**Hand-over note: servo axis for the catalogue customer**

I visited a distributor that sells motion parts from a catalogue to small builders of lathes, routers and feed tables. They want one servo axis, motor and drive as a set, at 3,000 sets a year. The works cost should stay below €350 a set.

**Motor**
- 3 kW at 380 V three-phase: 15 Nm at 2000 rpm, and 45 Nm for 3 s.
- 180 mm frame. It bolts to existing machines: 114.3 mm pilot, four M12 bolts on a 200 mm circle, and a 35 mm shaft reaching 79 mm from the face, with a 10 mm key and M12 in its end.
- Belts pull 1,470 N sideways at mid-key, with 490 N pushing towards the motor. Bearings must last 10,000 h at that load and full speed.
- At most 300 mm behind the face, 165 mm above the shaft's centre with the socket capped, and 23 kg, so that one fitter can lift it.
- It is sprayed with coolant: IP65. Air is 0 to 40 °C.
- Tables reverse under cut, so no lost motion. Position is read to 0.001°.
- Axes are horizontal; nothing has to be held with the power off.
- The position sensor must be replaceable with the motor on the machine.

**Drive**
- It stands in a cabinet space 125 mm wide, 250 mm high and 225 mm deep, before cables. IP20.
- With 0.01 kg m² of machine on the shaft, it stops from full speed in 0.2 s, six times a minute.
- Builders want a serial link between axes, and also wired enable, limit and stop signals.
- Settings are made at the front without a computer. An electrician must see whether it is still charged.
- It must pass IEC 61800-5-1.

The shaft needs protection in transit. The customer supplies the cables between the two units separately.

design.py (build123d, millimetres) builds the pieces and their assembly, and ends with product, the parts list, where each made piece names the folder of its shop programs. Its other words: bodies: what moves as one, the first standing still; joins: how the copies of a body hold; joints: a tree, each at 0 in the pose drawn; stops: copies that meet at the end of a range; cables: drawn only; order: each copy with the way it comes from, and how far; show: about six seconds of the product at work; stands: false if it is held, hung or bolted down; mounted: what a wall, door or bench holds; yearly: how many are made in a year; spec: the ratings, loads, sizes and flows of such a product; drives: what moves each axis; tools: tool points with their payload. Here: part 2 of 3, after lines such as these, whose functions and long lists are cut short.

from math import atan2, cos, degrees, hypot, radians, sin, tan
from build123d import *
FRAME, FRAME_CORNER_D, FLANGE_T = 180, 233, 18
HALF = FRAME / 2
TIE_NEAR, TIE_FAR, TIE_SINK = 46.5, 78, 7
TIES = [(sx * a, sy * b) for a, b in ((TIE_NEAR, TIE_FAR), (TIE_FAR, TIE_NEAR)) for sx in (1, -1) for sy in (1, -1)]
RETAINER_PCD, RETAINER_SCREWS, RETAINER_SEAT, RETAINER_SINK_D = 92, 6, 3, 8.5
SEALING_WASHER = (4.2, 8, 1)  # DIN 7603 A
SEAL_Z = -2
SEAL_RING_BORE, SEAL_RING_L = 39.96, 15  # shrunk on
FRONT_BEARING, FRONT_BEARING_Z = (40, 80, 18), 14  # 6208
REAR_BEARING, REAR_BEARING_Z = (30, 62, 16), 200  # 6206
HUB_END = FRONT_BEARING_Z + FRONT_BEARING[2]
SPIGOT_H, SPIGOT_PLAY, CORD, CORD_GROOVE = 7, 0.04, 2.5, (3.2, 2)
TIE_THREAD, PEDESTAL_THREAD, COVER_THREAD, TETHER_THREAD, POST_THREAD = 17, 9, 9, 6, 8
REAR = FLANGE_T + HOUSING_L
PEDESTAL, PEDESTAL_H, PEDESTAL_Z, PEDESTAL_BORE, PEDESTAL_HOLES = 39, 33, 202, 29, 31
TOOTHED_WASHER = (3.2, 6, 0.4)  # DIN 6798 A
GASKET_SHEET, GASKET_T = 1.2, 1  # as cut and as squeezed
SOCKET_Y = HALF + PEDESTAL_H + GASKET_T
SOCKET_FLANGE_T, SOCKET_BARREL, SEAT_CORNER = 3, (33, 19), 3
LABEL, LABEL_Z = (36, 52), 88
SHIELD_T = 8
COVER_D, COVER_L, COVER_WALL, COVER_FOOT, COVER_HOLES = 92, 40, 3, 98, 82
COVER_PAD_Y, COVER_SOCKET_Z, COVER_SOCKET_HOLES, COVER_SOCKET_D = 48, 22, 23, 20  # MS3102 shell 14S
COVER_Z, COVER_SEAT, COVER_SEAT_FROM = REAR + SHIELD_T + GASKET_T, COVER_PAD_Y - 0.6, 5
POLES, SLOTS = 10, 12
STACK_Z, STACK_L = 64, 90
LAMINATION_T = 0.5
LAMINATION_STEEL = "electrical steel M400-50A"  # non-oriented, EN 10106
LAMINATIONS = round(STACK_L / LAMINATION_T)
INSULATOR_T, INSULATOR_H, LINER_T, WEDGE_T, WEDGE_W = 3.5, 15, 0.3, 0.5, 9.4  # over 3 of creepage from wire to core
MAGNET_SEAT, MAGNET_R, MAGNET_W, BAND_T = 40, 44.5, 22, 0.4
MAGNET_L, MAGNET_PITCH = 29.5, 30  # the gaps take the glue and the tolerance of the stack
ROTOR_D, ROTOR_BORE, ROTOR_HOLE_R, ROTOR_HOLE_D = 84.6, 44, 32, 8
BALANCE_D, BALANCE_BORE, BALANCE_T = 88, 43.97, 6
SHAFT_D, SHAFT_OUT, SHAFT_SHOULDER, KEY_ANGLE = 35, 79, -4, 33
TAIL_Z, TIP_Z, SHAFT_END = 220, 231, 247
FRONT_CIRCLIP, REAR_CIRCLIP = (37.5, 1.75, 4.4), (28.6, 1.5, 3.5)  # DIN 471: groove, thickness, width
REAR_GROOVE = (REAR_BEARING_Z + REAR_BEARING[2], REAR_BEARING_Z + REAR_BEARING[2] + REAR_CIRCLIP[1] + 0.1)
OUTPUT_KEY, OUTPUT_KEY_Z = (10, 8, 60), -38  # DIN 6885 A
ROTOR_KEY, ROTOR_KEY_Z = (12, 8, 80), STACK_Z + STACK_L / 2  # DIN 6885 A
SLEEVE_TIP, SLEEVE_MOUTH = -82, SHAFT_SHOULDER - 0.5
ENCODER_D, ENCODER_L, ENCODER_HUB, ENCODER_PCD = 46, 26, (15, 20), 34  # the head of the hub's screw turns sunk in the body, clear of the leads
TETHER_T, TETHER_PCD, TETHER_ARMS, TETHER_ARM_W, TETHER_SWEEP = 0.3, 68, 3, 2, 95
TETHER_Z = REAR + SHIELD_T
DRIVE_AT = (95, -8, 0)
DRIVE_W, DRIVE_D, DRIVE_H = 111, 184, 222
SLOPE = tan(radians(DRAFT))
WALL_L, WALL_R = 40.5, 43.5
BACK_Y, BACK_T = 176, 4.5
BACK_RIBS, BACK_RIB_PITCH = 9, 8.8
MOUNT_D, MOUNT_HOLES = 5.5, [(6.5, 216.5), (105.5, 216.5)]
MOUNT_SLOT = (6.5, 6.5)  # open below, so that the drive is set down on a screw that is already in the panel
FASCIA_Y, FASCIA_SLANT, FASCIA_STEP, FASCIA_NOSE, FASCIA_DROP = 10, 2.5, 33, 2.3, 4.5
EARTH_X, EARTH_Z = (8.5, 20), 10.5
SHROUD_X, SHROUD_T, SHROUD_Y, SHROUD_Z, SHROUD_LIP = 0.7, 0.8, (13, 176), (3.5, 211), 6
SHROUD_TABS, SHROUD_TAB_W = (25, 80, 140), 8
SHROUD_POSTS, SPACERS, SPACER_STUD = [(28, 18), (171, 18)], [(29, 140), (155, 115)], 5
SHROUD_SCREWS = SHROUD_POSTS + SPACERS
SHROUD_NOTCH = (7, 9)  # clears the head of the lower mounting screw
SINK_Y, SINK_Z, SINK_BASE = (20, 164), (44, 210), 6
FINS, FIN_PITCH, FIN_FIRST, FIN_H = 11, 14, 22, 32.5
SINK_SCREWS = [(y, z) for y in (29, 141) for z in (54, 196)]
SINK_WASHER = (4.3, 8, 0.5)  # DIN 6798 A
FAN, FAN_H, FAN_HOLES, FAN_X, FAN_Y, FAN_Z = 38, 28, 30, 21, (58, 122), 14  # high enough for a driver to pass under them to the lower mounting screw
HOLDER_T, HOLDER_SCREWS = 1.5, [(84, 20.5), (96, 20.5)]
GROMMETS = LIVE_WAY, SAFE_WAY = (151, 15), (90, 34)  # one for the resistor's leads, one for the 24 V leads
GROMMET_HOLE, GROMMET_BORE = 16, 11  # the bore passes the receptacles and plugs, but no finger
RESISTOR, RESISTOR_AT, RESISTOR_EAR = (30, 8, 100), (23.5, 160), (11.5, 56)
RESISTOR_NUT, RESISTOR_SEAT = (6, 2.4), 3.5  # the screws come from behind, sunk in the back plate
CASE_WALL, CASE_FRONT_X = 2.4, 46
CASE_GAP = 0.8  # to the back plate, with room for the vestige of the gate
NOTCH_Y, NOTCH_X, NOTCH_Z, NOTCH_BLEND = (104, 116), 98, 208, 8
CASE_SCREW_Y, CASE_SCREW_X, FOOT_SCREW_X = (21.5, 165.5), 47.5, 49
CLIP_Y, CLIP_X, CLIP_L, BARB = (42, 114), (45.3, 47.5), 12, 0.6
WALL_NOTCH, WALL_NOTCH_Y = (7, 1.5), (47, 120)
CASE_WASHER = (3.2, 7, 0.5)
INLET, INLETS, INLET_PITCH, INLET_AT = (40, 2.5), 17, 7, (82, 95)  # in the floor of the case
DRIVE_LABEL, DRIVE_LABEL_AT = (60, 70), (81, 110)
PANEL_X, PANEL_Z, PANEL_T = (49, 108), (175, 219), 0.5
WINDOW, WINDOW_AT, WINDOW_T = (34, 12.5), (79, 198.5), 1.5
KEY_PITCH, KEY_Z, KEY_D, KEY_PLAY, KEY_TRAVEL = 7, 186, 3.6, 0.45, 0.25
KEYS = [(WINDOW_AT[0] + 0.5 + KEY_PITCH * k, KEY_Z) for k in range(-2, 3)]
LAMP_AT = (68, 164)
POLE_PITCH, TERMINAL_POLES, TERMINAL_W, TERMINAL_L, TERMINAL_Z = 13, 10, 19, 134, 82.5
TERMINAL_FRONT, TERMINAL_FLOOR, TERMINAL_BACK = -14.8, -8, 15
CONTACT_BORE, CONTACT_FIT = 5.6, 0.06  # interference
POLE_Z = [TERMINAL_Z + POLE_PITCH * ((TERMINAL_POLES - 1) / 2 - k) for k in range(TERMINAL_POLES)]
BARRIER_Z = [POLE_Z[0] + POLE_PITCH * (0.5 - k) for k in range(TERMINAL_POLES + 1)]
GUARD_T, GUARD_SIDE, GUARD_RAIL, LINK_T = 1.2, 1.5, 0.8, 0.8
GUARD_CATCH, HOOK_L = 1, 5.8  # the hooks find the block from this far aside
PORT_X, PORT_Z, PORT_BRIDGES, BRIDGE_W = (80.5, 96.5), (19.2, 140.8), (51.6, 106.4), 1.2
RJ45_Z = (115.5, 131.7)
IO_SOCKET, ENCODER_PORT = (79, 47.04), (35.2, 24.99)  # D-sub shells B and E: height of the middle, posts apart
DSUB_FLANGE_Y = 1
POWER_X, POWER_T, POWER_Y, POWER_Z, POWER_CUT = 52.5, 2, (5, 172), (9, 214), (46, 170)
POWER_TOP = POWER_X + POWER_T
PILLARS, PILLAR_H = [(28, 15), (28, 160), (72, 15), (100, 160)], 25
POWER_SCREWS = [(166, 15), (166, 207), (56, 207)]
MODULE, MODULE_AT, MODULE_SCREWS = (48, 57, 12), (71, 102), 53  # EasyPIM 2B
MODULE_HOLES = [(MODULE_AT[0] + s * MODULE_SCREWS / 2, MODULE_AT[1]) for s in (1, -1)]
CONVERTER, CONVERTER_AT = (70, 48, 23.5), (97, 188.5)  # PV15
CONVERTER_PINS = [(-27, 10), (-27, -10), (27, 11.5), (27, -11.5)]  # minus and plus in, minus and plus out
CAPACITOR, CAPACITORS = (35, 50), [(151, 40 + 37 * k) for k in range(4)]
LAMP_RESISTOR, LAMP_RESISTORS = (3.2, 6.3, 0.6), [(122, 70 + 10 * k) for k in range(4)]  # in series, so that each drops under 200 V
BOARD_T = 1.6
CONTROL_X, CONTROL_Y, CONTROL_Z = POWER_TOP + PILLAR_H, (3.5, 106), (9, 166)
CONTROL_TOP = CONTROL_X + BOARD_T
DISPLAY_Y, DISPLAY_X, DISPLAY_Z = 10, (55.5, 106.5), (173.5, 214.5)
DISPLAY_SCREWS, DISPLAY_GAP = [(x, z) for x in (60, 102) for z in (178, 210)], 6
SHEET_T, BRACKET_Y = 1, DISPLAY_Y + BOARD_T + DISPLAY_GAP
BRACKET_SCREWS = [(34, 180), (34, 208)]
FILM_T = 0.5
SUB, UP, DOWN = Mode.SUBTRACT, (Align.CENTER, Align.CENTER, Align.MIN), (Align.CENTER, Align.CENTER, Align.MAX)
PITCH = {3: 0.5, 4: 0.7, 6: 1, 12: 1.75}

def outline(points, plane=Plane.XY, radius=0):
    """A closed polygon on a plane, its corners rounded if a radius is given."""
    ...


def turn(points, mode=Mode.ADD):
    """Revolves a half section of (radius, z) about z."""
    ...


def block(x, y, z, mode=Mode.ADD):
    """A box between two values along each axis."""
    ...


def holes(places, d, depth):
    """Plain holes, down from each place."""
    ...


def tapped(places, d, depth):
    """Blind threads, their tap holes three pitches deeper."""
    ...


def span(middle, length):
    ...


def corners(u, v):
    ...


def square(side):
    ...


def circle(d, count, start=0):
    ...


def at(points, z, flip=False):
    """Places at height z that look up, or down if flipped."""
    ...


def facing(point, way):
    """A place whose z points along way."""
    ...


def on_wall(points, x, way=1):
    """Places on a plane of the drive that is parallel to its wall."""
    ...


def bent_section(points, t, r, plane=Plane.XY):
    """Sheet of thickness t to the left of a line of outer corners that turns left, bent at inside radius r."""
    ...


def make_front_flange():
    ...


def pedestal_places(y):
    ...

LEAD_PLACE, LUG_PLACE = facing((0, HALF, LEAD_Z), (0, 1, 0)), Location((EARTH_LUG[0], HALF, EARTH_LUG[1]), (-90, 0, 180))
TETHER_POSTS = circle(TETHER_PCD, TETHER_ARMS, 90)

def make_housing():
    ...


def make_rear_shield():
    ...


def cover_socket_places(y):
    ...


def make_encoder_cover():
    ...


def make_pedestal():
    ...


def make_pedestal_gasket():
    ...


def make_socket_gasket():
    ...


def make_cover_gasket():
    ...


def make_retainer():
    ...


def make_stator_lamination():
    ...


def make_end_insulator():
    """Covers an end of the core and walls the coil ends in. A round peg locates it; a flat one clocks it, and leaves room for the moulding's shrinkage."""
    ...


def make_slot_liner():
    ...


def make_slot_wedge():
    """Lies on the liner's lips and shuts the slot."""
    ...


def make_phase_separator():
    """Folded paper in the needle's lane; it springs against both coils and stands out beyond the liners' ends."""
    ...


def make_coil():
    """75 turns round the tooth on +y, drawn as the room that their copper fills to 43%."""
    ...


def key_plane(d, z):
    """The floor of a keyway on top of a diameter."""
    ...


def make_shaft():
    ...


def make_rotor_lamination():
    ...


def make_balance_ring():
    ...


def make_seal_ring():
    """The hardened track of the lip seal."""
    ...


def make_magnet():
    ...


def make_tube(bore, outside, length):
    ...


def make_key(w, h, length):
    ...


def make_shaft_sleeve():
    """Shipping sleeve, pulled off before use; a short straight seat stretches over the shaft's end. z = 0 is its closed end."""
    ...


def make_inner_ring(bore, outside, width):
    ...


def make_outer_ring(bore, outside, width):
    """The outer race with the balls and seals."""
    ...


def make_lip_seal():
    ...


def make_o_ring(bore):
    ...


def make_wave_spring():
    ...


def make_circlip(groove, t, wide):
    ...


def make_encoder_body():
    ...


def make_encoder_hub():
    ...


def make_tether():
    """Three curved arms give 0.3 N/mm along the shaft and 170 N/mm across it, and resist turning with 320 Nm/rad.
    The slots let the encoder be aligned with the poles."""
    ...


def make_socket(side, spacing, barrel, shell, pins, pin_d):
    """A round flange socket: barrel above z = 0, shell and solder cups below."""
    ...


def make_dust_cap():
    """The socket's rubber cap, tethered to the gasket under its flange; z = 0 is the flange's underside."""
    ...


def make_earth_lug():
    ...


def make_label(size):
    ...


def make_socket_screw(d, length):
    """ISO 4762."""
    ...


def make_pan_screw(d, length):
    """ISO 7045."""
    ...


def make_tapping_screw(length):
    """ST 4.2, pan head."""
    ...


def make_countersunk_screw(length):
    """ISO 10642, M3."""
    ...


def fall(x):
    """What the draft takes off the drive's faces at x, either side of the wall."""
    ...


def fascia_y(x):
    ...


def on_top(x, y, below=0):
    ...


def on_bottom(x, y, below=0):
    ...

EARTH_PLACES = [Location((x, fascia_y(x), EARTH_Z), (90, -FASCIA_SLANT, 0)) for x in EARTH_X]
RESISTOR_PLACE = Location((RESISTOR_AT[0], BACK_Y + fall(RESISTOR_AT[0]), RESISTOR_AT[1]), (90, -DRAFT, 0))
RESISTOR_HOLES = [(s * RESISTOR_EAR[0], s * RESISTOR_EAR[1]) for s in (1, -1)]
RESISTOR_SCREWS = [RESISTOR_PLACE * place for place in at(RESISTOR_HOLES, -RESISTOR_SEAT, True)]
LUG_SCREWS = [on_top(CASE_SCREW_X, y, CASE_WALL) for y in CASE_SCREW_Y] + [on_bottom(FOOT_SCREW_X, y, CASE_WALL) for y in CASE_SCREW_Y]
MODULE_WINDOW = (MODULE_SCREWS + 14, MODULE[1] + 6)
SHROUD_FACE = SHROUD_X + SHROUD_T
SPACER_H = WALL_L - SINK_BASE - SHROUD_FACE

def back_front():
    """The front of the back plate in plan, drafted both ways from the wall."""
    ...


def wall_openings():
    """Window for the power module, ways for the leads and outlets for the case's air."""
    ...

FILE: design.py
def chassis_casting():
    """Wall, fascia and back plate in one, as they leave the die."""
    with BuildPart() as part:
        # Back plate, ribbed behind so that air passes between it and the cabinet
        with BuildSketch(Plane.XZ.offset(-BACK_Y)):
            RectangleRounded(DRIVE_W, DRIVE_H, 3, align=(Align.MIN, Align.MIN))
        extrude(amount=BACK_Y - DRIVE_D, taper=2)
        edges = [12] + [x for k in range(BACK_RIBS) for x in span(DRIVE_W / 2 + BACK_RIB_PITCH * (k - BACK_RIBS // 2), 5)] + [DRIVE_W - 12]
        for left, right in zip(edges[::2], edges[1::2]):
            extrude(outline([(left, DRIVE_D), (left + 0.8, BACK_Y + BACK_T), (right - 0.8, BACK_Y + BACK_T), (right, DRIVE_D)]), amount=DRIVE_H, mode=SUB)
        extrude(outline(back_front() + [(DRIVE_W + 5, 0), (-5, 0)]), amount=DRIVE_H, mode=SUB)
        with Locations(*RESISTOR_SCREWS):
            Cone(3.6, 4, 6, align=UP, mode=SUB)
        with BuildSketch(Plane.XZ.offset(-BACK_Y)):
            with Locations((MOUNT_SLOT[0], 0)):
                SlotCenterToCenter(2 * MOUNT_SLOT[1], MOUNT_D, rotation=90)
        extrude(amount=BACK_Y - DRIVE_D, taper=-1.5, mode=SUB)
        # Fascia, stepped forward beside the case
        with BuildPart() as fascia:
            extrude(outline([(0, fascia_y(0)), (FASCIA_STEP, fascia_y(FASCIA_STEP)), (FASCIA_STEP + 2, FASCIA_NOSE + 0.2), (WALL_R, FASCIA_NOSE), (WALL_R, 13.5), (WALL_L, 13.5),
                             (0, FASCIA_Y + 2.5)]), amount=DRIVE_H)
            with BuildSketch(Plane.XZ) as elevation:
                Polygon((0, fall(0)), (WALL_L, 0), (WALL_R, 0), (WALL_R, DRIVE_H), (WALL_L, DRIVE_H), (FASCIA_STEP, DRIVE_H - fall(FASCIA_STEP)), (0, DRIVE_H - FASCIA_DROP), align=None)
                fillet(elevation.vertices().group_by(Axis.X)[0], 2.5)
            extrude(amount=-20, mode=Mode.INTERSECT)
            with BuildSketch(Plane.YZ.offset(WALL_R)):
                with Locations((7.7, DRIVE_H / 2)):
                    RectangleRounded(4.6, DRIVE_H - 8, 1.5)
            extrude(amount=-5.5, taper=4, mode=SUB)
            for z in SHROUD_TABS:
                block((0, SHROUD_FACE + 0.8), (0, 20), span(z, SHROUD_TAB_W + 1), SUB)
        block((WALL_L, WALL_R), (13.5, BACK_Y), (0, DRIVE_H))
        for y in WALL_NOTCH_Y:
            block((WALL_L, WALL_R), span(y, WALL_NOTCH[0]), (DRIVE_H - WALL_NOTCH[1], DRIVE_H), SUB)
        block((WALL_R, CASE_FRONT_X - 0.5), (FASCIA_NOSE, 5), (CASE_WALL + 0.3, DRIVE_H - CASE_WALL - 0.3))
        # Pad behind the earth screws, posts for the shroud and the board
        with BuildSketch(Plane.YZ.offset(WALL_L)):
            with Locations((14, EARTH_Z)):
                RectangleRounded(6.5, 11, 2)
        extrude(amount=3 - WALL_L, taper=1)
        for y, z in SHROUD_POSTS:
            with BuildSketch(Plane.YZ.offset(WALL_L)):
                with Locations((y, z)):
                    Circle(4.2)
                    if y > SINK_Y[1]:
                        Rectangle(8, 8.4, align=(Align.MIN, Align.CENTER))
            extrude(amount=SHROUD_FACE - WALL_L, taper=1)
        with Locations(*on_wall(PILLARS + POWER_SCREWS + BRACKET_SCREWS, WALL_R)):
            Cone(3.9, 3.5, POWER_X - WALL_R, align=UP)
        with Locations(*on_wall(HOLDER_SCREWS, WALL_R)):
            Cone(4, 3.8, 3, align=UP)
        # Lugs under the case, two of them with barbs
        top, lug_end = DRIVE_H - CASE_WALL, WALL_R + 8.5
        for y, wide, thick in [(y, 10, 5) for y in CASE_SCREW_Y] + [(y, CLIP_L, 3) for y in CLIP_Y]:
            loft([outline([(y + a * (wide / 2 - 2 * fall(x)), top - (thick - 2 * fall(x) if b else fall(x))) for a, b in ((-1, 0), (1, 0), (1, 1), (-1, 1))], Plane.YZ.offset(x))
                  for x in (WALL_R, lug_end)])
        for y in CASE_SCREW_Y:
            loft([outline([(y + a * (5 - 2 * fall(x)), CASE_WALL + (5 - 2 * fall(x) if b else fall(x))) for a, b in ((-1, 0), (1, 0), (1, 1), (-1, 1))], Plane.YZ.offset(x))
                  for x in (WALL_R, lug_end + 2)])
        for y in CLIP_Y:
            hook = y + CLIP_L / 2 - 0.3
            extrude(outline([(hook - 8, top - 0.5), (hook - 4, top + BARB), (hook, top + BARB), (hook, top - 0.5)], Plane.YZ.offset(CLIP_X[0] + 0.3)), amount=CLIP_X[1] - CLIP_X[0] - 0.6)
        add(wall_openings(), mode=SUB)
    return part.part


def make_chassis():
    casting = chassis_casting()
    with BuildPart() as part:
        add(casting)
        tapped(on_wall(PILLARS + POWER_SCREWS + BRACKET_SCREWS, POWER_X), 3, POST_THREAD)
        tapped(on_wall(SHROUD_POSTS, SHROUD_FACE, -1), 3, POST_THREAD)
        holes(on_wall(HOLDER_SCREWS, WALL_L, -1), 3, 6)
        holes(on_wall(SINK_SCREWS, WALL_R), 4.5, WALL_R - WALL_L)
        holes([place * Pos(0, 0, 0.1) for place in LUG_SCREWS], 3, 6)
        holes(EARTH_PLACES, 4, 9)
        holes(RESISTOR_SCREWS, 3.4, RESISTOR_SEAT + 0.1)
        holes([facing((x, DRIVE_D, z), (0, 1, 0)) for x, z in MOUNT_HOLES], MOUNT_D, DRIVE_D - BACK_Y)
    return part.part


def sink_profile():
    """Base along y with its seat at x = 0, and tapered fins toward -x."""
    points = [(0, SINK_Y[1]), (0, SINK_Y[0]), (-SINK_BASE, SINK_Y[0])]
    for y in (FIN_FIRST + FIN_PITCH * k for k in range(FINS)):
        side = [(-SINK_BASE, 2), (-SINK_BASE - 0.6, 1.5), (0.4 - SINK_BASE - FIN_H, 1.1), (-SINK_BASE - FIN_H, 0.7)]
        points += [(x, y - w) for x, w in side] + [(x, y + w) for x, w in reversed(side)]
    return list(dict.fromkeys(points))


def make_heat_sink():
    with BuildPart() as part:
        extrude(outline(sink_profile()), amount=SINK_Z[1] - SINK_Z[0])
        holes(on_wall([(y, z - SINK_Z[0]) for y, z in SINK_SCREWS + MODULE_HOLES], 0), 4, SINK_BASE)
        holes(on_wall([(y, z - SINK_Z[0]) for y, z in SPACERS], 0), 3, SINK_BASE)
    return part.part


SHROUD_CORNERS = [(SHROUD_X + SHROUD_LIP, SHROUD_Z[1]), (SHROUD_X, SHROUD_Z[1]), (SHROUD_X, SHROUD_Z[0])]


def make_shroud():
    with BuildPart() as part:
        extrude(bent_section(SHROUD_CORNERS, SHROUD_T, SHROUD_T, Plane.XZ.offset(-SHROUD_Y[0])), amount=SHROUD_Y[1] - SHROUD_Y[0], dir=(0, 1, 0))
        for z in SHROUD_TABS:
            block((SHROUD_X, SHROUD_FACE), (FASCIA_Y + 0.5, SHROUD_Y[0]), span(z, SHROUD_TAB_W))
        block((0, WALL_L), (SHROUD_Y[1] - SHROUD_NOTCH[0], SHROUD_Y[1]), (0, SHROUD_Z[0] + SHROUD_NOTCH[1]), SUB)
        holes(on_wall(SHROUD_SCREWS, SHROUD_FACE), 3.4, SHROUD_T)
    return part.part


HOLDER_CORNERS = [(2, FAN_Z - HOLDER_T), (WALL_L, FAN_Z - HOLDER_T), (WALL_L, HOLDER_SCREWS[0][1] + 4)]
HOLDER_Y, HOLDER_TAB = (FAN_Y[0] - FAN / 2 - 1, FAN_Y[1] + FAN / 2 + 1), span(sum(FAN_Y) / 2, 21)
FAN_SCREWS = [(FAN_X + x, y + v) for y in FAN_Y for x, v in square(FAN_HOLES)]


def holder_floor():
    """The fans' floor, with a finger guard of slots under each."""
    with BuildSketch() as sketch:
        with Locations((HOLDER_CORNERS[0][0], HOLDER_Y[0])):
            Rectangle(WALL_L - 0.5 - HOLDER_CORNERS[0][0], HOLDER_Y[1] - HOLDER_Y[0], align=(Align.MIN, Align.MIN))
        fillet(sketch.vertices(), 2)
        with Locations((WALL_L, sum(FAN_Y) / 2)):
            Rectangle(9, HOLDER_TAB[1] - HOLDER_TAB[0] + 3.2, mode=SUB)
        for y in FAN_Y:
            for step, length in ((-14, 18), (-7, 30), (0, 33), (7, 30), (14, 18)):
                with Locations((FAN_X, y + step)):
                    SlotOverall(length, 5, mode=SUB)
        with Locations(*FAN_SCREWS):
            Circle(2.25, mode=SUB)
    return sketch.sketch


def make_fan_holder():
    with BuildPart() as part:
        extrude(Pos(0, 0, FAN_Z - HOLDER_T) * holder_floor(), amount=HOLDER_T)
        extrude(bent_section(HOLDER_CORNERS, HOLDER_T, HOLDER_T, Plane.XZ.offset(-HOLDER_TAB[0])), amount=HOLDER_TAB[1] - HOLDER_TAB[0], dir=(0, 1, 0))
        holes(on_wall(HOLDER_SCREWS, WALL_L), 3.4, HOLDER_T)
    return part.part


def make_fan_frame():
    with BuildPart() as part:
        with BuildSketch():
            RectangleRounded(FAN, FAN, 3)
            Circle(FAN / 2 - 1, mode=SUB)
        extrude(amount=FAN_H)
        with Locations((0, 0, FAN_H)):
            Cylinder(10, 6, align=DOWN)
            Box(FAN - 1, 2, 3, align=DOWN)
            Box(2, FAN - 1, 3, align=DOWN)
            Cylinder(1.5, FAN_H - 5, align=DOWN)
        holes(at(square(FAN_HOLES), FAN_H), 3.2, FAN_H)
    return part.part


def make_fan_impeller():
    with BuildPart() as part:
        turn([(0, 2), (10, 2), (10, FAN_H - 6.1), (1.55, FAN_H - 6.1), (1.55, 4.9), (0, 4.9)])
        with PolarLocations(12.5, 5):
            with Locations((0, 0, 12)):
                Box(8, 16, 1, rotation=(55, 0, 0))
    return part.part


def make_resistor():
    w, t, length = RESISTOR
    with BuildPart() as part:
        Box(w, length, t, align=UP)
        chamfer(part.edges().group_by(Axis.Z)[-1].filter_by(Axis.Y), 1.5)
        with Locations(*[(x, y * (1 - 2 / abs(y))) for x, y in RESISTOR_HOLES]):
            Box(7, 12, 1.5, align=UP)
        with BuildSketch(Plane.XY.offset(1.5)):
            with Locations(*RESISTOR_HOLES):
                RegularPolygon(RESISTOR_NUT[0] / 2, 6, major_radius=False, rotation=30)
        extrude(amount=RESISTOR_NUT[1])
        holes(at(RESISTOR_HOLES, t), 3, t)
    return part.part


def make_grommet():
    wall, r, bore = WALL_R - WALL_L, GROMMET_HOLE / 2, GROMMET_BORE / 2
    with BuildPart() as part:
        turn([(bore, -1.5), (r - 0.3, -1.5), (r + 0.9, -0.4), (r + 0.9, 0), (r, 0), (r, wall), (r + 1.2, wall), (r + 1.2, wall + 1.5), (bore, wall + 1.5)])
    return part.part


# ---- Drive: case and front ----
def case_notch(inset, rear):
    """The notch that lets a driver reach the upper mounting screw."""
    left, right, slant = NOTCH_X - inset, DRIVE_W + 1, (NOTCH_Y[1] - NOTCH_Y[0]) / (DRIVE_W - NOTCH_X)
    front = [(x, NOTCH_Y[1] - slant * (x - NOTCH_X) - inset * hypot(1, slant)) for x in (left, DRIVE_W - inset)]
    run_out = [(x, NOTCH_Y[0] - NOTCH_BLEND) for x in (DRIVE_W - inset, right)]
    floor = [(x, NOTCH_Z - inset - SLOPE * (x - NOTCH_X)) for x in (left, right)]
    with BuildPart() as part:
        with BuildSketch() as plan:
            add(outline([*front, *run_out, (right, rear + 1), (left, rear + 1)]))
            for corner, radius in zip(front, (NOTCH_BLEND + inset, NOTCH_BLEND - inset)):
                fillet(plan.vertices().sort_by_distance((*corner, 0))[0], radius)
        extrude(amount=DRIVE_H + 1)
        extrude(outline([*floor, (right, DRIVE_H + 1), (left, DRIVE_H + 1)], Plane.XZ), amount=-rear - 1, mode=Mode.INTERSECT)
    return part.part


def case_body(inset=0, rear=None):
    """The case's outside, or with an inset the room in it; it opens to the left and the rear."""
    right, rear, left = DRIVE_W - inset, rear or BACK_Y + 2 + inset, WALL_R - inset
    floor, notch = [(x, inset + SLOPE * (x - WALL_R)) for x in (left, right)], case_notch(inset, rear)
    with BuildPart() as part:
        extrude(outline(floor + [(x, DRIVE_H - z) for x, z in reversed(floor)], Plane.XZ), amount=-rear)
        extrude(outline([(left, 0.75 * inset), (right, 1.25 * inset), (right, rear), (left, rear)]), amount=DRIVE_H, mode=Mode.INTERSECT)
        fillet([e for e in part.edges() if e.center().Y < rear - 1 and e.center().X > left + 1], 0.8 if inset else 1.2)
        add(notch, mode=SUB)
    return part.part


def front_openings():
    """All that is cut through the case's front, in (x, z)."""
    with BuildSketch(Plane.XZ) as sketch:
        with Locations((POWER_TOP + TERMINAL_W / 2, TERMINAL_Z)):
            Rectangle(TERMINAL_W + 1, TERMINAL_L + 1)
        # One opening for each D-sub and one for the pair of jacks, with bridges between them
        with Locations((sum(PORT_X) / 2, sum(PORT_Z) / 2)):
            Rectangle(PORT_X[1] - PORT_X[0], PORT_Z[1] - PORT_Z[0])
        with Locations(*[(sum(PORT_X) / 2, z) for z in PORT_BRIDGES]):
            Rectangle(PORT_X[1] - PORT_X[0], BRIDGE_W, mode=SUB)
        with Locations(WINDOW_AT):
            RectangleRounded(WINDOW[0] + 2.4, WINDOW[1] + 2.4, 1)
        with Locations(*KEYS):
            Circle(KEY_D / 2 + KEY_PLAY + 0.05)
        with Locations(LAMP_AT):
            Circle(1.85)
    return sketch.sketch


def front_tools():
    """What the front slide forms: the openings and the panel's recess."""
    with BuildPart() as part:
        extrude(front_openings(), amount=-3.2)
        block((PANEL_X[0] - 0.2, PANEL_X[1] + 0.2), (0, PANEL_T), (PANEL_Z[0] - 0.2, PANEL_Z[1] + 0.2))
    return part.part


def top_tools():
    with BuildPart() as part:
        with Locations(*[(CASE_SCREW_X, y, DRIVE_H - 3) for y in CASE_SCREW_Y]):
            Cylinder(1.7, 4, align=UP)
        for y in CLIP_Y:
            block(CLIP_X, span(y, CLIP_L), (DRIVE_H - 3, DRIVE_H + 1))
    return part.part


def bottom_tools():
    with BuildPart() as part:
        with Locations(*[on_bottom(FOOT_SCREW_X, y) for y in CASE_SCREW_Y]):
            Cone(1.7, 3.46, 1.76, align=DOWN)
            Cylinder(1.7, 3, align=DOWN)
        with BuildSketch(Plane.XY.offset(-1)):
            with Locations(INLET_AT):
                with GridLocations(0, INLET_PITCH, 1, INLETS):
                    SlotOverall(*INLET)
        extrude(amount=5)
    return part.part


def make_case():
    outside, room, tools = case_body(), case_body(CASE_WALL), [front_tools(), top_tools(), bottom_tools()]
    with BuildPart() as part:
        add(outside)
        add(room, mode=SUB)
        extrude(outline([(x, y - CASE_GAP) for x, y in back_front()] + [(DRIVE_W + 5, 200), (-5, 200)]), amount=DRIVE_H, mode=SUB)
        block((WALL_L, CASE_FRONT_X), (-1, FASCIA_NOSE + 0.2), (-1, DRIVE_H + 1), SUB)
        for tool in tools:
            add(tool, mode=SUB)
    return part.part


def make_front_panel():
    with BuildPart() as part:
        with BuildSketch():
            with Locations((sum(PANEL_X) / 2, sum(PANEL_Z) / 2)):
                RectangleRounded(PANEL_X[1] - PANEL_X[0], PANEL_Z[1] - PANEL_Z[0], 1)
            with Locations(WINDOW_AT):
                RectangleRounded(*WINDOW, 0.5, mode=SUB)
            with Locations(*KEYS):
                Circle(KEY_D / 2 + KEY_PLAY, mode=SUB)
        extrude(amount=PANEL_T)
    return part.part


def make_window():
    with BuildPart() as part:
        with BuildSketch():
            RectangleRounded(WINDOW[0] + 2, WINDOW[1] + 2, 1)
        extrude(amount=WINDOW_T)
    return part.part


def make_key_cap():
    """Stretched over the switch's stem; its rim meets the case long before it could come off."""
    with BuildPart() as part:
        turn([(0.85, 0), (3, 0), (2.95, 1.8), (KEY_D / 2, 1.8), (KEY_D / 2 - 0.1, 5.6), (KEY_D / 2 - 0.5, 6), (0, 6), (0, 2), (0.85, 2)])
    return part.part


def make_switch_body():
    with BuildPart() as part:
        Box(4.5, 4.5, 3.5, align=UP)
        Box(3.6, 7.6, 0.3, align=UP)
        turn([(0, 1.5 - KEY_TRAVEL), (1.65, 1.5 - KEY_TRAVEL), (1.65, 2.7), (1.05, 2.7), (1.05, 3.5), (0, 3.5)], SUB)
    return part.part


def make_switch_stem():
    with BuildPart() as part:
        turn([(0, 1.5), (1.6, 1.5), (1.6, 2.7), (1, 2.7), (1, 7), (0, 7)])
    return part.part


def make_display():
    with BuildPart() as part:
        Box(WINDOW[0] + 1, WINDOW[1], 6.5, align=UP)
        with BuildSketch(Plane.XY.offset(6.5)):
            with GridLocations(6.6, 0, 5, 1):
                with GridLocations(0, 3.8, 1, 3):
                    Rectangle(2.8, 0.8)
                with GridLocations(4, 3.8, 2, 2):
                    Rectangle(0.8, 3)
        extrude(amount=0.3)
    return part.part


def make_lamp():
    """A 3 mm LED in a right-angle holder; z = 0 is the board, x runs rearward."""
    high = LAMP_AT[0] - POWER_TOP
    with BuildPart() as part:
        block((5.5, 11), (-2.4, 2.4), (0, high + 2.4))
        with Locations(facing((5.5, 0, high), (-1, 0, 0))):
            Cylinder(1.45, 4.5, align=UP)
    return part.part


def make_lamp_resistor():
    with BuildPart() as part:
        Box(*LAMP_RESISTOR, align=UP)
    return part.part


def make_terminal_block():
    """Ten-pole barrier strip, in the drive's axes, centred on x = 0 and z = 0."""
    with BuildPart() as part:
        block(span(0, TERMINAL_W), (TERMINAL_FRONT, TERMINAL_BACK), span(0, TERMINAL_L))
        for z in POLE_Z:
            block(span(0, TERMINAL_W), (TERMINAL_FRONT, TERMINAL_FLOOR + 1), span(z - TERMINAL_Z, POLE_PITCH - 1.6), SUB)
        holes([facing((0, TERMINAL_FLOOR + 1, z - TERMINAL_Z), (0, -1, 0)) for z in POLE_Z], CONTACT_BORE, 10)
        for side in (1, -1):  # grooves for the guard's hooks
            block((side * (TERMINAL_W / 2 - 0.8), side * TERMINAL_W), (TERMINAL_FRONT + 2, TERMINAL_FRONT + 4), span(0, TERMINAL_L), SUB)
    return part.part


def make_terminal_contact():
    with BuildPart() as part:
        Box(11, 10, 1, align=DOWN)
        Cylinder((CONTACT_BORE + CONTACT_FIT) / 2, 5, align=DOWN)
        holes(at([(0, 0)], 0), 4, 5)
    return part.part


def make_link():
    """Joins B2 and B3 round the left of their barrier."""
    out = -TERMINAL_W / 2 - 1.6
    with BuildPart() as part:
        with GridLocations(0, POLE_PITCH, 1, 2):
            with Locations((out, 0)):
                Box(4.5 - out, 8.5, LINK_T, align=(Align.MIN, Align.CENTER, Align.MIN))
            Cylinder(2.15, 3, mode=SUB)
        block((out, out + LINK_T), span(0, POLE_PITCH + 8.5), (-5, LINK_T))
    return part.part


GUARD_SLOTS, GUARD_INNER = [z - TERMINAL_Z for z in BARRIER_Z[1:-1]], TERMINAL_W / 2 + 0.2
GUARD_HOOKS = GUARD_SLOTS[1], GUARD_SLOTS[-2]


def guard_window(side, y, depth=1.9):
    """The way of the mould's tapered pin that forms a hook's ramp."""
    with BuildPart() as part:
        extrude(outline(corners(span(side * (GUARD_INNER - 0.55), 1.5), span(y, 5)), Plane.XY.offset(GUARD_T)), amount=-GUARD_T - depth, taper=2)
    return part.part


def make_guard():
    """Clear cover on the barriers; z = 0 lies on them. End lips keep it from sliding, and the hooks' 45 degree ramps let go at a pull."""
    inner, end, windows = GUARD_INNER, TERMINAL_L / 2 + 0.4, [guard_window(side, y) for side in (1, -1) for y in GUARD_SLOTS]
    rim = lambda more, z: outline(corners(span(0, 2 * (inner + more)), span(0, 2 * (end + more))), Plane.XY.offset(z))
    with BuildPart() as part:
        extrude(rim(GUARD_SIDE, 0), amount=GUARD_T)
        loft([rim(GUARD_SIDE, 0), rim(GUARD_SIDE - 0.1, -1.5)], ruled=True)
        loft([rim(-0.1, 0), rim(0, -1.5)], ruled=True, mode=SUB)
        for side in (1, -1):
            rail = [(inner + 0.3, GUARD_T), (inner + 0.35, GUARD_T + GUARD_RAIL), (inner + GUARD_SIDE - 0.05, GUARD_T + GUARD_RAIL), (inner + GUARD_SIDE, GUARD_T)]
            extrude(outline([(side * x, z) for x, z in rail], Plane.XZ), amount=end + GUARD_SIDE, both=True)
            for y in GUARD_HOOKS:
                hook = [(inner, -1.5), (inner, -1.9), (inner - 0.6, -2.5), (inner - 0.6, -2.8), (TERMINAL_W / 2 + GUARD_CATCH, -HOOK_L),
                        (inner + GUARD_SIDE - 0.2, -HOOK_L), (inner + GUARD_SIDE - 0.1, -1.5)]
                with BuildPart():
                    extrude(outline([(side * x, z) for x, z in hook], Plane.XZ.offset(-y)), amount=2, both=True)
                    extrude(outline([(y - 2, -1.5), (y - 1.8, -HOOK_L), (y + 1.8, -HOOK_L), (y + 2, -1.5)], Plane.YZ), amount=TERMINAL_W, both=True, mode=Mode.INTERSECT)
        add(windows, mode=SUB)
    return part.part


def make_rj45():
    """Shielded jack; z = 0 is the board, its mouth looks along -x from x = 0."""
    with BuildPart() as part:
        block((0, 16), span(0, 16), (0, 13.5))
        for wide, low, high in ((11.9, 1.5, 8.5), (6.3, 8.5, 10.3), (4.1, 10.3, 11.8)):
            block((0, 13), span(0, wide), (low, high), SUB)
    return part.part


def d_shape(length, wide, x):
    """The trapezium of a D-sub's shell on a plane across x."""
    lean = wide * tan(radians(10))
    return outline([(lean - length / 2, 6.3 - wide / 2), (length / 2 - lean, 6.3 - wide / 2), (length / 2, 6.3 + wide / 2), (-length / 2, 6.3 + wide / 2)], Plane.YZ.offset(x), 2)


def make_dsub_shell(posts):
    """Flange, shell and jack posts; z = 0 is the board, the flange's front is at x = 0."""
    with BuildPart() as part:
        block((0, 0.8), span(0, posts + 5.8), (0.1, 12.5))
        extrude(d_shape(posts - 8.2, 7.9, 0), amount=-6)
        with BuildSketch(Plane.YZ):
            with Locations((posts / 2, 6.3), (-posts / 2, 6.3)):
                RegularPolygon(2.4, 6, major_radius=False)
        extrude(amount=-5.5)
        holes([facing((-5.5, s * posts / 2, 6.3), (-1, 0, 0)) for s in (1, -1)], 2.8, 5)
        extrude(d_shape(posts - 9.4, 6.7, 0.8), amount=-7, mode=SUB)
    return part.part


def make_dsub_insert(posts, rows):
    with BuildPart() as part:
        block((0.8, 10), span(0, posts + 5.8), (0, 12.5))
        extrude(d_shape(posts - 9.4, 6.7, 0.8), amount=-6.7)
        holes([facing((-5.9, 2.29 * (k - (count - 1) / 2) + shift, 6.3 + 1.98 * (1 - row)), (-1, 0, 0)) for row, (count, shift) in enumerate(rows) for k in range(count)], 1.1, 4)
    return part.part


# ---- Drive: boards and what carries them ----
LEAD_NOTCHES = [(span(SAFE_WAY[0], 10), 17), (span(LIVE_WAY[0], 14), 21)]  # open, so that the board lifts off the leads
POWER_OUTLINE = [(POWER_Y[0], POWER_Z[0]), *[p for y, z in LEAD_NOTCHES for p in ((y[0], POWER_Z[0]), (y[0], z), (y[1], z), (y[1], POWER_Z[0]))],
                 *corners(POWER_Y, POWER_Z)[1:3], (POWER_CUT[0], POWER_Z[1]), POWER_CUT, (POWER_Y[0], POWER_CUT[1])]
CONTROL_OUTLINE, DISPLAY_OUTLINE = corners(CONTROL_Y, CONTROL_Z), corners(DISPLAY_X, DISPLAY_Z)
BOARD_CORNER, ACCESS_D, CONVERTER_HOLE = 1, 9, 1.5
TERMINAL_PIN, TERMINAL_PIN_Y, DSUB_PIN_Y, DSUB_LUG_Y = 2.4, 11, 9.5, 7.6
FAN_HEADERS, THERMOSTAT_HEADER, RESISTOR_TABS = [(82, 23), (90, 23)], (99, 23), [(131, 13), (131, 22)]
FAN_PLUG, THERMOSTAT_PLUG = 2, 2.5  # pitches of JST PH and XH, so that neither plug fits the other's header
RIBBON_Z, POWER_RIBBON_Y, CONTROL_RIBBON_Y = 27.5, 113, 99
KEYBOARD_HEADER, DISPLAY_HEADER = (40, 162), (86, 177.5)


def make_power_board():
    with BuildPart() as part:
        extrude(outline(POWER_OUTLINE, radius=BOARD_CORNER), amount=POWER_T)
        holes(at(PILLARS + POWER_SCREWS, POWER_T), 3.2, POWER_T)
        holes(at(MODULE_HOLES, POWER_T), ACCESS_D, POWER_T)
        holes(at([(TERMINAL_PIN_Y, z) for z in POLE_Z], POWER_T), TERMINAL_PIN, POWER_T)
        holes(at([(y + side, z) for y, z in CAPACITORS for side in span(0, 10)], POWER_T), 2, POWER_T)
        holes(at([(CONVERTER_AT[0] + y, CONVERTER_AT[1] + z) for y, z in CONVERTER_PINS], POWER_T), CONVERTER_HOLE, POWER_T)
        holes(at(corners(span(MODULE_AT[0], 42.5), span(MODULE_AT[1], 51)), POWER_T), 2.3, POWER_T)  # EasyPIM 2B: guide holes
        holes(at([(MODULE_AT[0], MODULE_AT[1] - 11.2)], POWER_T), 6, POWER_T)
    return part.part


def make_control_board():
    with BuildPart() as part:
        extrude(outline(CONTROL_OUTLINE, radius=BOARD_CORNER), amount=BOARD_T)
        holes(at(PILLARS + [(DSUB_LUG_Y, z) for port in (IO_SOCKET, ENCODER_PORT) for z in span(*port)], BOARD_T), 3.2, BOARD_T)
    return part.part


def make_display_board():
    with BuildPart() as part:
        extrude(outline(DISPLAY_OUTLINE, radius=BOARD_CORNER), amount=BOARD_T)
        holes(at(DISPLAY_SCREWS, BOARD_T), 3.2, BOARD_T)
    return part.part


BRACKET_CORNERS = [(POWER_X, BRACKET_SCREWS[0][0] + 6), (POWER_X, BRACKET_Y), (DISPLAY_X[1] + 0.5, BRACKET_Y)]


def make_display_bracket():
    with BuildPart() as part:
        extrude(bent_section(BRACKET_CORNERS, SHEET_T, SHEET_T, Plane.XY.offset(DISPLAY_Z[0])), amount=DISPLAY_Z[1] - DISPLAY_Z[0], dir=(0, 0, 1))
        holes(on_wall(BRACKET_SCREWS, POWER_X + SHEET_T), 3.4, SHEET_T)
        holes([facing((x, BRACKET_Y, z), (0, -1, 0)) for x, z in DISPLAY_SCREWS], 4.2, SHEET_T)
    return part.part


def make_insulating_sheet():
    with BuildPart() as part:
        with BuildSketch():
            with Locations((92, 99.5)):
                RectangleRounded(154, 109, 3)
            with Locations(MODULE_AT):
                RectangleRounded(*MODULE_WINDOW, 4, mode=SUB)
            with Locations(*[p for p in SINK_SCREWS if p[1] < 150]):
                Circle(5, mode=SUB)
        extrude(amount=FILM_T)
    return part.part


def make_power_module():
    w, length, high = MODULE
    with BuildPart() as part:
        with BuildSketch():
            RectangleRounded(w, length, 3)
        extrude(amount=high)
        holes(at(circle(MODULE_SCREWS, 2), high), 10, high)
        with BuildSketch():
            SlotOverall(MODULE_SCREWS + 10, 12)
        extrude(amount=2)
        holes(at(circle(MODULE_SCREWS, 2), 2), 4.5, 2)
    return part.part


def make_converter():
    with BuildPart() as part:
        Box(*CONVERTER, align=UP)
        fillet(part.edges().filter_by(Axis.Z), 1.5)
        with Locations(*CONVERTER_PINS):
            Cylinder(0.6, 4, align=DOWN)
    return part.part


def make_capacitor():
    with BuildPart() as part:
        Cylinder(CAPACITOR[0] / 2, CAPACITOR[1], align=UP)
        fillet(part.edges().filter_by(GeomType.CIRCLE), 1.5)
        holes(at([(0, 0)], CAPACITOR[1]), CAPACITOR[0] - 7, 0.5)
    return part.part


def make_pillar(length, stud):
    with BuildPart() as part:
        with BuildSketch():
            RegularPolygon(2.75, 6, major_radius=False)
        extrude(amount=length)
        Cylinder(1.5, stud, align=DOWN)
        holes(at([(0, 0)], length), 3, 9)
    return part.part


# ---- Places ----
MOTOR = Plane((0, 0, HALF), x_dir=(-1, 0, 0), z_dir=(0, 1, 0)).location
ROTOR = MOTOR * Rot(0, 0, -KEY_ANGLE)
DRIVE = Pos(*DRIVE_AT)
FLIP, UPRIGHT = Rot(0, 180, 0), Rot(-90, 0, 0)
SQUEEZED = Pos(0, 0, (GASKET_T - GASKET_SHEET) / 2)
COVER = MOTOR * Pos(0, 0, COVER_Z)
ENCODER = MOTOR * Pos(0, 0, TETHER_Z + TETHER_T)
POWER_PINS, SIGNAL_PINS = circle(14, 4, 45), circle(8, 6) + [(0, 0)]
TERMINAL_X = POWER_TOP + TERMINAL_W / 2
LINKED = (7, 8)


def on_pedestal(y):
    return MOTOR * Pos(0, y, PEDESTAL_Z) * UPRIGHT


def on_cover(y):
    return COVER * Pos(0, y, COVER_SOCKET_Z) * UPRIGHT


def on_board(x, y=0, z=0):
    """A place in the drive whose own x, y and z are the drive's y, z and x."""
    return DRIVE * Plane((x, y, z), x_dir=(0, 1, 0), z_dir=(1, 0, 0)).location


def on_front(y, x=0, z=0):
    """A place in the drive that looks at the user."""
    return DRIVE * Location((x, y, z), (90, 0, 0))


if __name__ == "__main__":
    stator_lamination, rotor_lamination, insulator, liner, coil = make_stator_lamination(), make_rotor_lamination(), make_end_insulator(), make_slot_liner(), make_coil()
    magnet, balance_ring, capacitor, pillar, rj45 = make_magnet(), make_balance_ring(), make_capacitor(), make_pillar(PILLAR_H, 8), make_rj45()
    wedge, separator, toothed_washer, grommet = make_slot_wedge(), make_phase_separator(), make_tube(*TOOTHED_WASHER), make_grommet()
    fan_frame, impeller, contact, lamp_resistor = make_fan_frame(), make_fan_impeller(), make_terminal_contact(), make_lamp_resistor()
    switch_body, switch_stem, key_cap = make_switch_body(), make_switch_stem(), make_key_cap()
    m6x25, m6x20, m4x35, m4x12 = make_socket_screw(6, 25), make_socket_screw(6, 20), make_socket_screw(4, 35), make_socket_screw(4, 12)

    m3x45, m3x10, m3x8, m3x6, m3x5, m4x10, m4x8 = [make_pan_screw(*size) for size in ((3, 45), (3, 10), (3, 8), (3, 6), (3, 5), (4, 10), (4, 8))]
    foot_screw, fan_screw, standoff = make_countersunk_screw(6), make_tapping_screw(13), make_tube(3, 4.2, DISPLAY_GAP + SHEET_T)
    washer, lock_washer, sealing_washer = make_tube(4.3, 9, 0.8), make_tube(4.3, 9, 0.5), make_tube(*SEALING_WASHER)
    spacer, case_washer, sink_washer = make_pillar(SPACER_H, SPACER_STUD), make_tube(*CASE_WASHER), make_tube(*SINK_WASHER)
    sink_seats, shroud_seats = on_wall(SINK_SCREWS, WALL_R) + on_wall(MODULE_HOLES, WALL_L + 2), on_wall(SHROUD_SCREWS, SHROUD_X, -1)
    retainer_holes = circle(RETAINER_PCD, RETAINER_SCREWS, 30)
    stack = [Pos(0, 0, STACK_Z + LAMINATION_T * k) for k in range(LAMINATIONS)]
    slots, earth = [MOTOR * Rot(0, 0, 360 * (k + 0.5) / SLOTS) for k in range(SLOTS)], MOTOR * LUG_PLACE
    assembly = Compound(children=[
        MOTOR * Pos(0, 0, FLANGE_T) * make_housing(),  # Housing-1
        MOTOR * make_front_flange(),  # Front flange-1
        MOTOR * Pos(0, 0, REAR) * make_rear_shield(),  # Rear shield-1
        *[MOTOR * place * m6x25 for place in at(TIES, TIE_SINK, True)],  # Flange screw
        *[MOTOR * place * m6x20 for place in at(TIES, REAR + SHIELD_T)],  # Shield screw
        MOTOR * Pos(0, 0, FLANGE_T + 2 + CORD_GROOVE[0] / 2) * make_o_ring(155),  # Front O-ring-1
        MOTOR * Pos(0, 0, REAR - 2 - CORD_GROOVE[0] / 2) * make_o_ring(153),  # Rear O-ring-1
        MOTOR * Pos(0, 0, SEAL_Z) * make_lip_seal(),  # Lip seal-1
        MOTOR * Pos(0, 0, HUB_END) * make_retainer(),  # Bearing retainer-1
        *[MOTOR * place * sealing_washer for place in at(retainer_holes, RETAINER_SEAT, True)],  # Sealing washer
        *[MOTOR * place * m4x35 for place in at(retainer_holes, RETAINER_SEAT - SEALING_WASHER[2], True)],  # Retainer screw
        MOTOR * Pos(0, 0, FRONT_BEARING_Z) * make_outer_ring(*FRONT_BEARING),  # Front bearing outer ring-1
        MOTOR * Pos(0, 0, FRONT_BEARING_Z) * make_inner_ring(*FRONT_BEARING),  # Front bearing inner ring-1
        MOTOR * Pos(0, 0, REAR_BEARING_Z) * make_outer_ring(*REAR_BEARING),  # Rear bearing outer ring-1
        MOTOR * Pos(0, 0, REAR_BEARING_Z) * make_inner_ring(*REAR_BEARING),  # Rear bearing inner ring-1
        MOTOR * Pos(0, 0, REAR_BEARING_Z + REAR_BEARING[2]) * make_wave_spring(),  # Wave spring-1
        *[MOTOR * place * stator_lamination for place in stack],  # Stator lamination
        MOTOR * Pos(0, 0, STACK_Z) * FLIP * insulator,  # End insulator-1
        MOTOR * Pos(0, 0, STACK_Z + STACK_L) * insulator,  # End insulator-2
        *[slot * Pos(0, 0, STACK_Z - INSULATOR_T) * liner for slot in slots],  # Slot liner
        *[slot * Pos(0, 0, STACK_Z - INSULATOR_T) * wedge for slot in slots],  # Slot wedge
        *[slot * Pos(0, 0, STACK_Z + STACK_L / 2) * separator for slot in slots[1::2]],  # Phase separator
        *[MOTOR * Rot(0, 0, 360 * k / SLOTS) * Pos(0, 0, STACK_Z + STACK_L / 2) * coil for k in range(SLOTS)],  # Coil
        ROTOR * make_shaft(),  # Shaft-1
        ROTOR * key_plane(SHAFT_D, OUTPUT_KEY_Z).location * make_key(*OUTPUT_KEY),  # Output key-1
        ROTOR * key_plane(ROTOR_BORE, ROTOR_KEY_Z).location * make_key(*ROTOR_KEY),  # Rotor key-1
        ROTOR * Pos(0, 0, SLEEVE_TIP) * make_shaft_sleeve(),  # Shaft sleeve-1
        ROTOR * Pos(0, 0, FRONT_BEARING_Z - FRONT_CIRCLIP[1] - SEAL_RING_L) * make_seal_ring(),  # Seal ring-1
        ROTOR * Pos(0, 0, FRONT_BEARING_Z - FRONT_CIRCLIP[1]) * make_circlip(*FRONT_CIRCLIP),  # Front circlip-1
        *[ROTOR * place * rotor_lamination for place in stack],  # Rotor lamination
        *[ROTOR * Pos(0, 0, z) * balance_ring for z in (STACK_Z - BALANCE_T, STACK_Z + STACK_L)],  # Balance ring
        *[ROTOR * Rot(0, 0, 360 * k / POLES) * Pos(0, 0, z + (MAGNET_PITCH - MAGNET_L) / 2) * magnet for z in range(STACK_Z, STACK_Z + STACK_L, MAGNET_PITCH) for k in range(POLES)],  # Magnet
        ROTOR * Pos(0, 0, STACK_Z) * make_tube(2 * MAGNET_R, 2 * (MAGNET_R + BAND_T), STACK_L),  # Magnet band-1
        ROTOR * Pos(0, 0, REAR_GROOVE[0]) * make_circlip(*REAR_CIRCLIP),  # Rear circlip-1
        ROTOR * Pos(0, 0, TIP_Z) * make_encoder_hub(),  # Encoder hub-1
        ROTOR * Pos(0, 0, TIP_Z + ENCODER_HUB[1]) * m4x12,  # Hub screw-1
        ENCODER * make_encoder_body(),  # Encoder body-1
        MOTOR * Pos(0, 0, TETHER_Z) * make_tether(),  # Encoder tether-1
        *[MOTOR * place * m3x5 for place in at(circle(ENCODER_PCD, 3, 90), TETHER_Z, True) + at(TETHER_POSTS, TETHER_Z + TETHER_T)],  # Tether screw
        COVER * Pos(0, 0, -GASKET_T) * SQUEEZED * make_cover_gasket(),  # Cover gasket-1
        COVER * make_encoder_cover(),  # Encoder cover-1
        *[COVER * place * m4x12 for place in at(square(COVER_HOLES), 4)],  # Cover screw
        on_cover(COVER_SEAT) * SQUEEZED * make_socket_gasket(),  # Socket gasket-1
        on_cover(COVER_SEAT + GASKET_T) * make_socket(30, COVER_SOCKET_HOLES, (22, 14), COVER_SOCKET_D - 1, SIGNAL_PINS, 1.6),  # Encoder socket-1
        *[COVER * place * m3x8 for place in cover_socket_places(COVER_SEAT + GASKET_T + SOCKET_FLANGE_T)],  # Socket screw
        on_pedestal(HALF) * SQUEEZED * make_pedestal_gasket(),  # Pedestal gasket-1
        on_pedestal(HALF) * make_pedestal(),  # Pedestal-1
        on_pedestal(SOCKET_Y) * make_socket(PEDESTAL, PEDESTAL_HOLES, SOCKET_BARREL, 27, POWER_PINS, 3.5),  # Power socket-1
        on_pedestal(SOCKET_Y) * make_dust_cap(),  # Dust cap-1
        *[MOTOR * place * m3x45 for place in pedestal_places(SOCKET_Y + SOCKET_FLANGE_T + TOOTHED_WASHER[2])],  # Pedestal screw
        *[MOTOR * place * toothed_washer for place in pedestal_places(SOCKET_Y + SOCKET_FLANGE_T)],  # Pedestal washer
        earth * make_earth_lug(),  # Earth lug-1
        earth * Pos(0, 0, 1.3) * m4x8,  # Lug screw-1
        MOTOR * Pos(0, HALF, LABEL_Z) * UPRIGHT * make_label(LABEL),  # Rating label-1
        DRIVE * make_chassis(),  # Chassis-1
        DRIVE * Pos(WALL_L, 0, SINK_Z[0]) * make_heat_sink(),  # Heat sink-1
        *[DRIVE * place * sink_washer for place in sink_seats],  # Sink lock washer
        *[DRIVE * place * Pos(0, 0, SINK_WASHER[2]) * m4x10 for place in sink_seats],  # Sink screw
        DRIVE * RESISTOR_PLACE * make_resistor(),  # Braking resistor-1
        *[DRIVE * place * m3x10 for place in RESISTOR_SCREWS],  # Resistor screw
        *[on_board(WALL_L, y, z) * grommet for y, z in GROMMETS],  # Grommet
        DRIVE * make_fan_holder(),  # Fan holder-1
        *[DRIVE * place * m3x6 for place in on_wall(HOLDER_SCREWS, WALL_L - HOLDER_T, -1)],  # Holder screw
        *[DRIVE * Pos(FAN_X, y, FAN_Z) * fan_frame for y in FAN_Y],  # Fan frame
        *[DRIVE * Pos(FAN_X, y, FAN_Z) * impeller for y in FAN_Y],  # Fan impeller
        *[DRIVE * place * fan_screw for place in at(FAN_SCREWS, FAN_Z - HOLDER_T, True)],  # Fan screw
        *[DRIVE * place * spacer for place in on_wall(SPACERS, WALL_L - SINK_BASE, -1)],  # Shroud spacer
        DRIVE * make_shroud(),  # Shroud-1
        *[DRIVE * place * toothed_washer for place in shroud_seats],  # Shroud lock washer
        *[DRIVE * place * Pos(0, 0, TOOTHED_WASHER[2]) * m3x6 for place in shroud_seats],  # Shroud screw
        *[DRIVE * place * washer for place in EARTH_PLACES],  # Earth washer
        *[place * Pos(0, 0, 0.8) * lock_washer for place in (*[DRIVE * p for p in EARTH_PLACES], earth)],  # Lock washer
        *[DRIVE * place * Pos(0, 0, 1.3) * m4x8 for place in EARTH_PLACES],  # Earth screw
        on_board(WALL_R) * make_insulating_sheet(),  # Insulating sheet-1
        on_board(WALL_L, *MODULE_AT) * make_power_module(),  # Power module-1
        on_board(POWER_X) * make_power_board(),  # Power board-1
        *[on_board(POWER_TOP, y, z) * capacitor for y, z in CAPACITORS],  # Bus capacitor
        on_board(POWER_TOP, *CONVERTER_AT) * make_converter(),  # Auxiliary supply-1
        on_board(POWER_TOP, 0, LAMP_AT[1]) * make_lamp(),  # Charge lamp-1
        *[on_board(POWER_TOP, y, z) * lamp_resistor for y, z in LAMP_RESISTORS],  # Lamp resistor
        DRIVE * Pos(TERMINAL_X, 0, TERMINAL_Z) * make_terminal_block(),  # Terminal block-1
        *[on_front(TERMINAL_FLOOR, TERMINAL_X, z) * contact for z in POLE_Z],  # Terminal contact
        *[on_front(TERMINAL_FLOOR - LINK_T * (k in LINKED), TERMINAL_X, z) * m4x8 for k, z in enumerate(POLE_Z)],  # Terminal screw
        on_front(TERMINAL_FLOOR, TERMINAL_X, BARRIER_Z[LINKED[1]]) * make_link(),  # Resistor link-1
        on_front(TERMINAL_FRONT, TERMINAL_X, TERMINAL_Z) * make_guard(),  # Terminal guard-1
        *[on_board(POWER_TOP, y, z) * pillar for y, z in PILLARS],  # Pillar
        *[DRIVE * place * m3x8 for place in on_wall(POWER_SCREWS, POWER_TOP) + on_wall(PILLARS, CONTROL_TOP) + on_wall(BRACKET_SCREWS, POWER_X + SHEET_T)],  # Board screw
        on_board(CONTROL_X) * make_control_board(),  # Control board-1
        *[on_board(CONTROL_TOP, 0.5, z) * rj45 for z in RJ45_Z],  # Serial jack
        on_board(CONTROL_TOP, DSUB_FLANGE_Y, IO_SOCKET[0]) * make_dsub_shell(IO_SOCKET[1]),  # Control socket shell-1
        on_board(CONTROL_TOP, DSUB_FLANGE_Y, IO_SOCKET[0]) * make_dsub_insert(IO_SOCKET[1], ((15, 0.57), (15, -0.57), (14, -0.57))),  # Control socket insert-1
        on_board(CONTROL_TOP, DSUB_FLANGE_Y, ENCODER_PORT[0]) * make_dsub_shell(ENCODER_PORT[1]),  # Encoder port shell-1
        on_board(CONTROL_TOP, DSUB_FLANGE_Y, ENCODER_PORT[0]) * make_dsub_insert(ENCODER_PORT[1], ((5, 0.57), (5, -0.57), (5, 0.57))),  # Encoder port insert-1
        DRIVE * make_display_bracket(),  # Display bracket-1
        *[on_front(BRACKET_Y + SHEET_T, x, z) * standoff for x, z in DISPLAY_SCREWS],  # Standoff
        on_front(DISPLAY_Y + BOARD_T) * make_display_board(),  # Display board-1
        *[on_front(DISPLAY_Y, x, z) * m3x6 for x, z in DISPLAY_SCREWS],  # Display screw
        on_front(DISPLAY_Y, *WINDOW_AT) * make_display(),  # Display-1
        *[on_front(DISPLAY_Y, x, z) * switch_body for x, z in KEYS],  # Switch body
        *[on_front(DISPLAY_Y, x, z) * switch_stem for x, z in KEYS],  # Switch stem
        *[on_front(DISPLAY_Y - 5, x, z) * key_cap for x, z in KEYS],  # Key cap
        DRIVE * make_case(),  # Case-1
        on_board(DRIVE_W, *DRIVE_LABEL_AT) * make_label(DRIVE_LABEL),  # Drive label-1
        on_front(PANEL_T) * make_front_panel(),  # Front panel-1
        on_front(PANEL_T + WINDOW_T, *WINDOW_AT) * make_window(),  # Window-1
        *[DRIVE * on_top(CASE_SCREW_X, y) * case_washer for y in CASE_SCREW_Y],  # Case washer
        *[DRIVE * on_top(CASE_SCREW_X, y, -CASE_WASHER[2]) * m3x8 for y in CASE_SCREW_Y],  # Case screw
        *[DRIVE * on_bottom(FOOT_SCREW_X, y, 0.1) * foot_screw for y in CASE_SCREW_Y],  # Foot screw
    ])

# ---- The product ----
def copies(name, last, first=1):
    return [f"{name}-{k}" for k in range(first, last + 1)]


def point(place, *local):
    return [round(v, 3) for v in (place * Pos(*local)).position]


def way(place):
    return [round(v, 5) for v in place.z_axis.direction]


def put(names, side=None, travel=30):
    step = {"put": [names] if isinstance(names, str) else names}
    return {**step, "from": side, "travel": travel} if side else step


def put_via(names, *moves):
    return {**put(names), "path": list(moves)}


def made(folder, material, finish, **more):
    return {"folder": folder, "material": material, "finish": finish, **more}


def bought(name, material, finish, grams, **more):
    return {"bought": name, "material": material, "finish": finish, "grams": grams, **more}


def thread(d, start, end, male=False):
    return {"male": male, "d": d, "pitch": PITCH[d], "from": list(start), "to": list(end)}


FRONT, BEHIND, LEFT, RIGHT, ABOVE, BELOW = [0, -1, 0], [0, 1, 0], [-1, 0, 0], [1, 0, 0], [0, 0, 1], [0, 0, -1]
STATOR_STACK, ROTOR_STACK = copies("Stator lamination", LAMINATIONS), copies("Rotor lamination", LAMINATIONS)
MAGNETS = copies("Magnet", POLES * STACK_L // MAGNET_PITCH)
SEPARATORS = copies("Phase separator", SLOTS // 2)
KEY_WAY = way(ROTOR * UPRIGHT)
FRONT_UNIT, REAR_UNIT = "ball bearing 6208-2RS, 40 x 80 x 18", "ball bearing 6206-2RS, 30 x 62 x 16"
ENCODER_UNIT = "23-bit serial encoder, 46 x 26, hollow hub 9, 5 V 0.1 A"
SOCKET_UNIT = "YD28 four-pin flange socket 500 V 25 A, with tethered cap"
FAN_UNIT, SWITCH_UNIT = "fan 38 x 38 x 28, 24 V 3 W", "tactile switch TL3305, 4.5 x 4.5, 1.6 N, with its own return dome"
TERMINAL_UNIT = "barrier terminal, 10 poles at 13 mm, right-angle pins, 600 V 40 A"
IO_UNIT, PORT_UNIT = "D-sub HD44 socket, right-angle", "D-sub HD15 socket, right-angle"

PIECES = {
    "Housing": made("housing", "aluminium 6063-T6", "black paint"),
    "Front flange": made("front_flange", "aluminium A380", "aluminium", inside="black paint"),  # black where cast, bright where turned
    "Rear shield": made("rear_shield", "aluminium A380", "black paint"),
    "Encoder cover": made("encoder_cover", "aluminium A380", "black paint"),
    "Pedestal": made("pedestal", "aluminium 6063-T6", "black paint"),
    "Pedestal gasket": made("pedestal_gasket", "rubber NBR", "black rubber"),
    "Socket gasket": made("socket_gasket", "rubber NBR", "black rubber"),
    "Cover gasket": made("cover_gasket", "rubber NBR", "black rubber"),
    "Bearing retainer": made("bearing_retainer", "mild steel S235", "zinc steel"),
    "Stator lamination": made("stator_lamination", LAMINATION_STEEL, "steel"),
    "Rotor lamination": made("rotor_lamination", LAMINATION_STEEL, "steel"),
    "End insulator": made("end_insulator", "PA6-GF30 V0", "#e6dcc0 plastic"),
    "Shaft": made("shaft", "steel C45", "steel"),
    "Balance ring": made("balance_ring", "aluminium 6061-T6", "aluminium"),
    "Seal ring": made("seal_ring", "bearing steel 100Cr6", "steel"),
    "Shaft sleeve": made("shaft_sleeve", "LDPE", "#e4e3d2 plastic", flexible=True),
    "Encoder tether": made("encoder_tether", "stainless spring steel 301", "stainless steel", flexible=True),
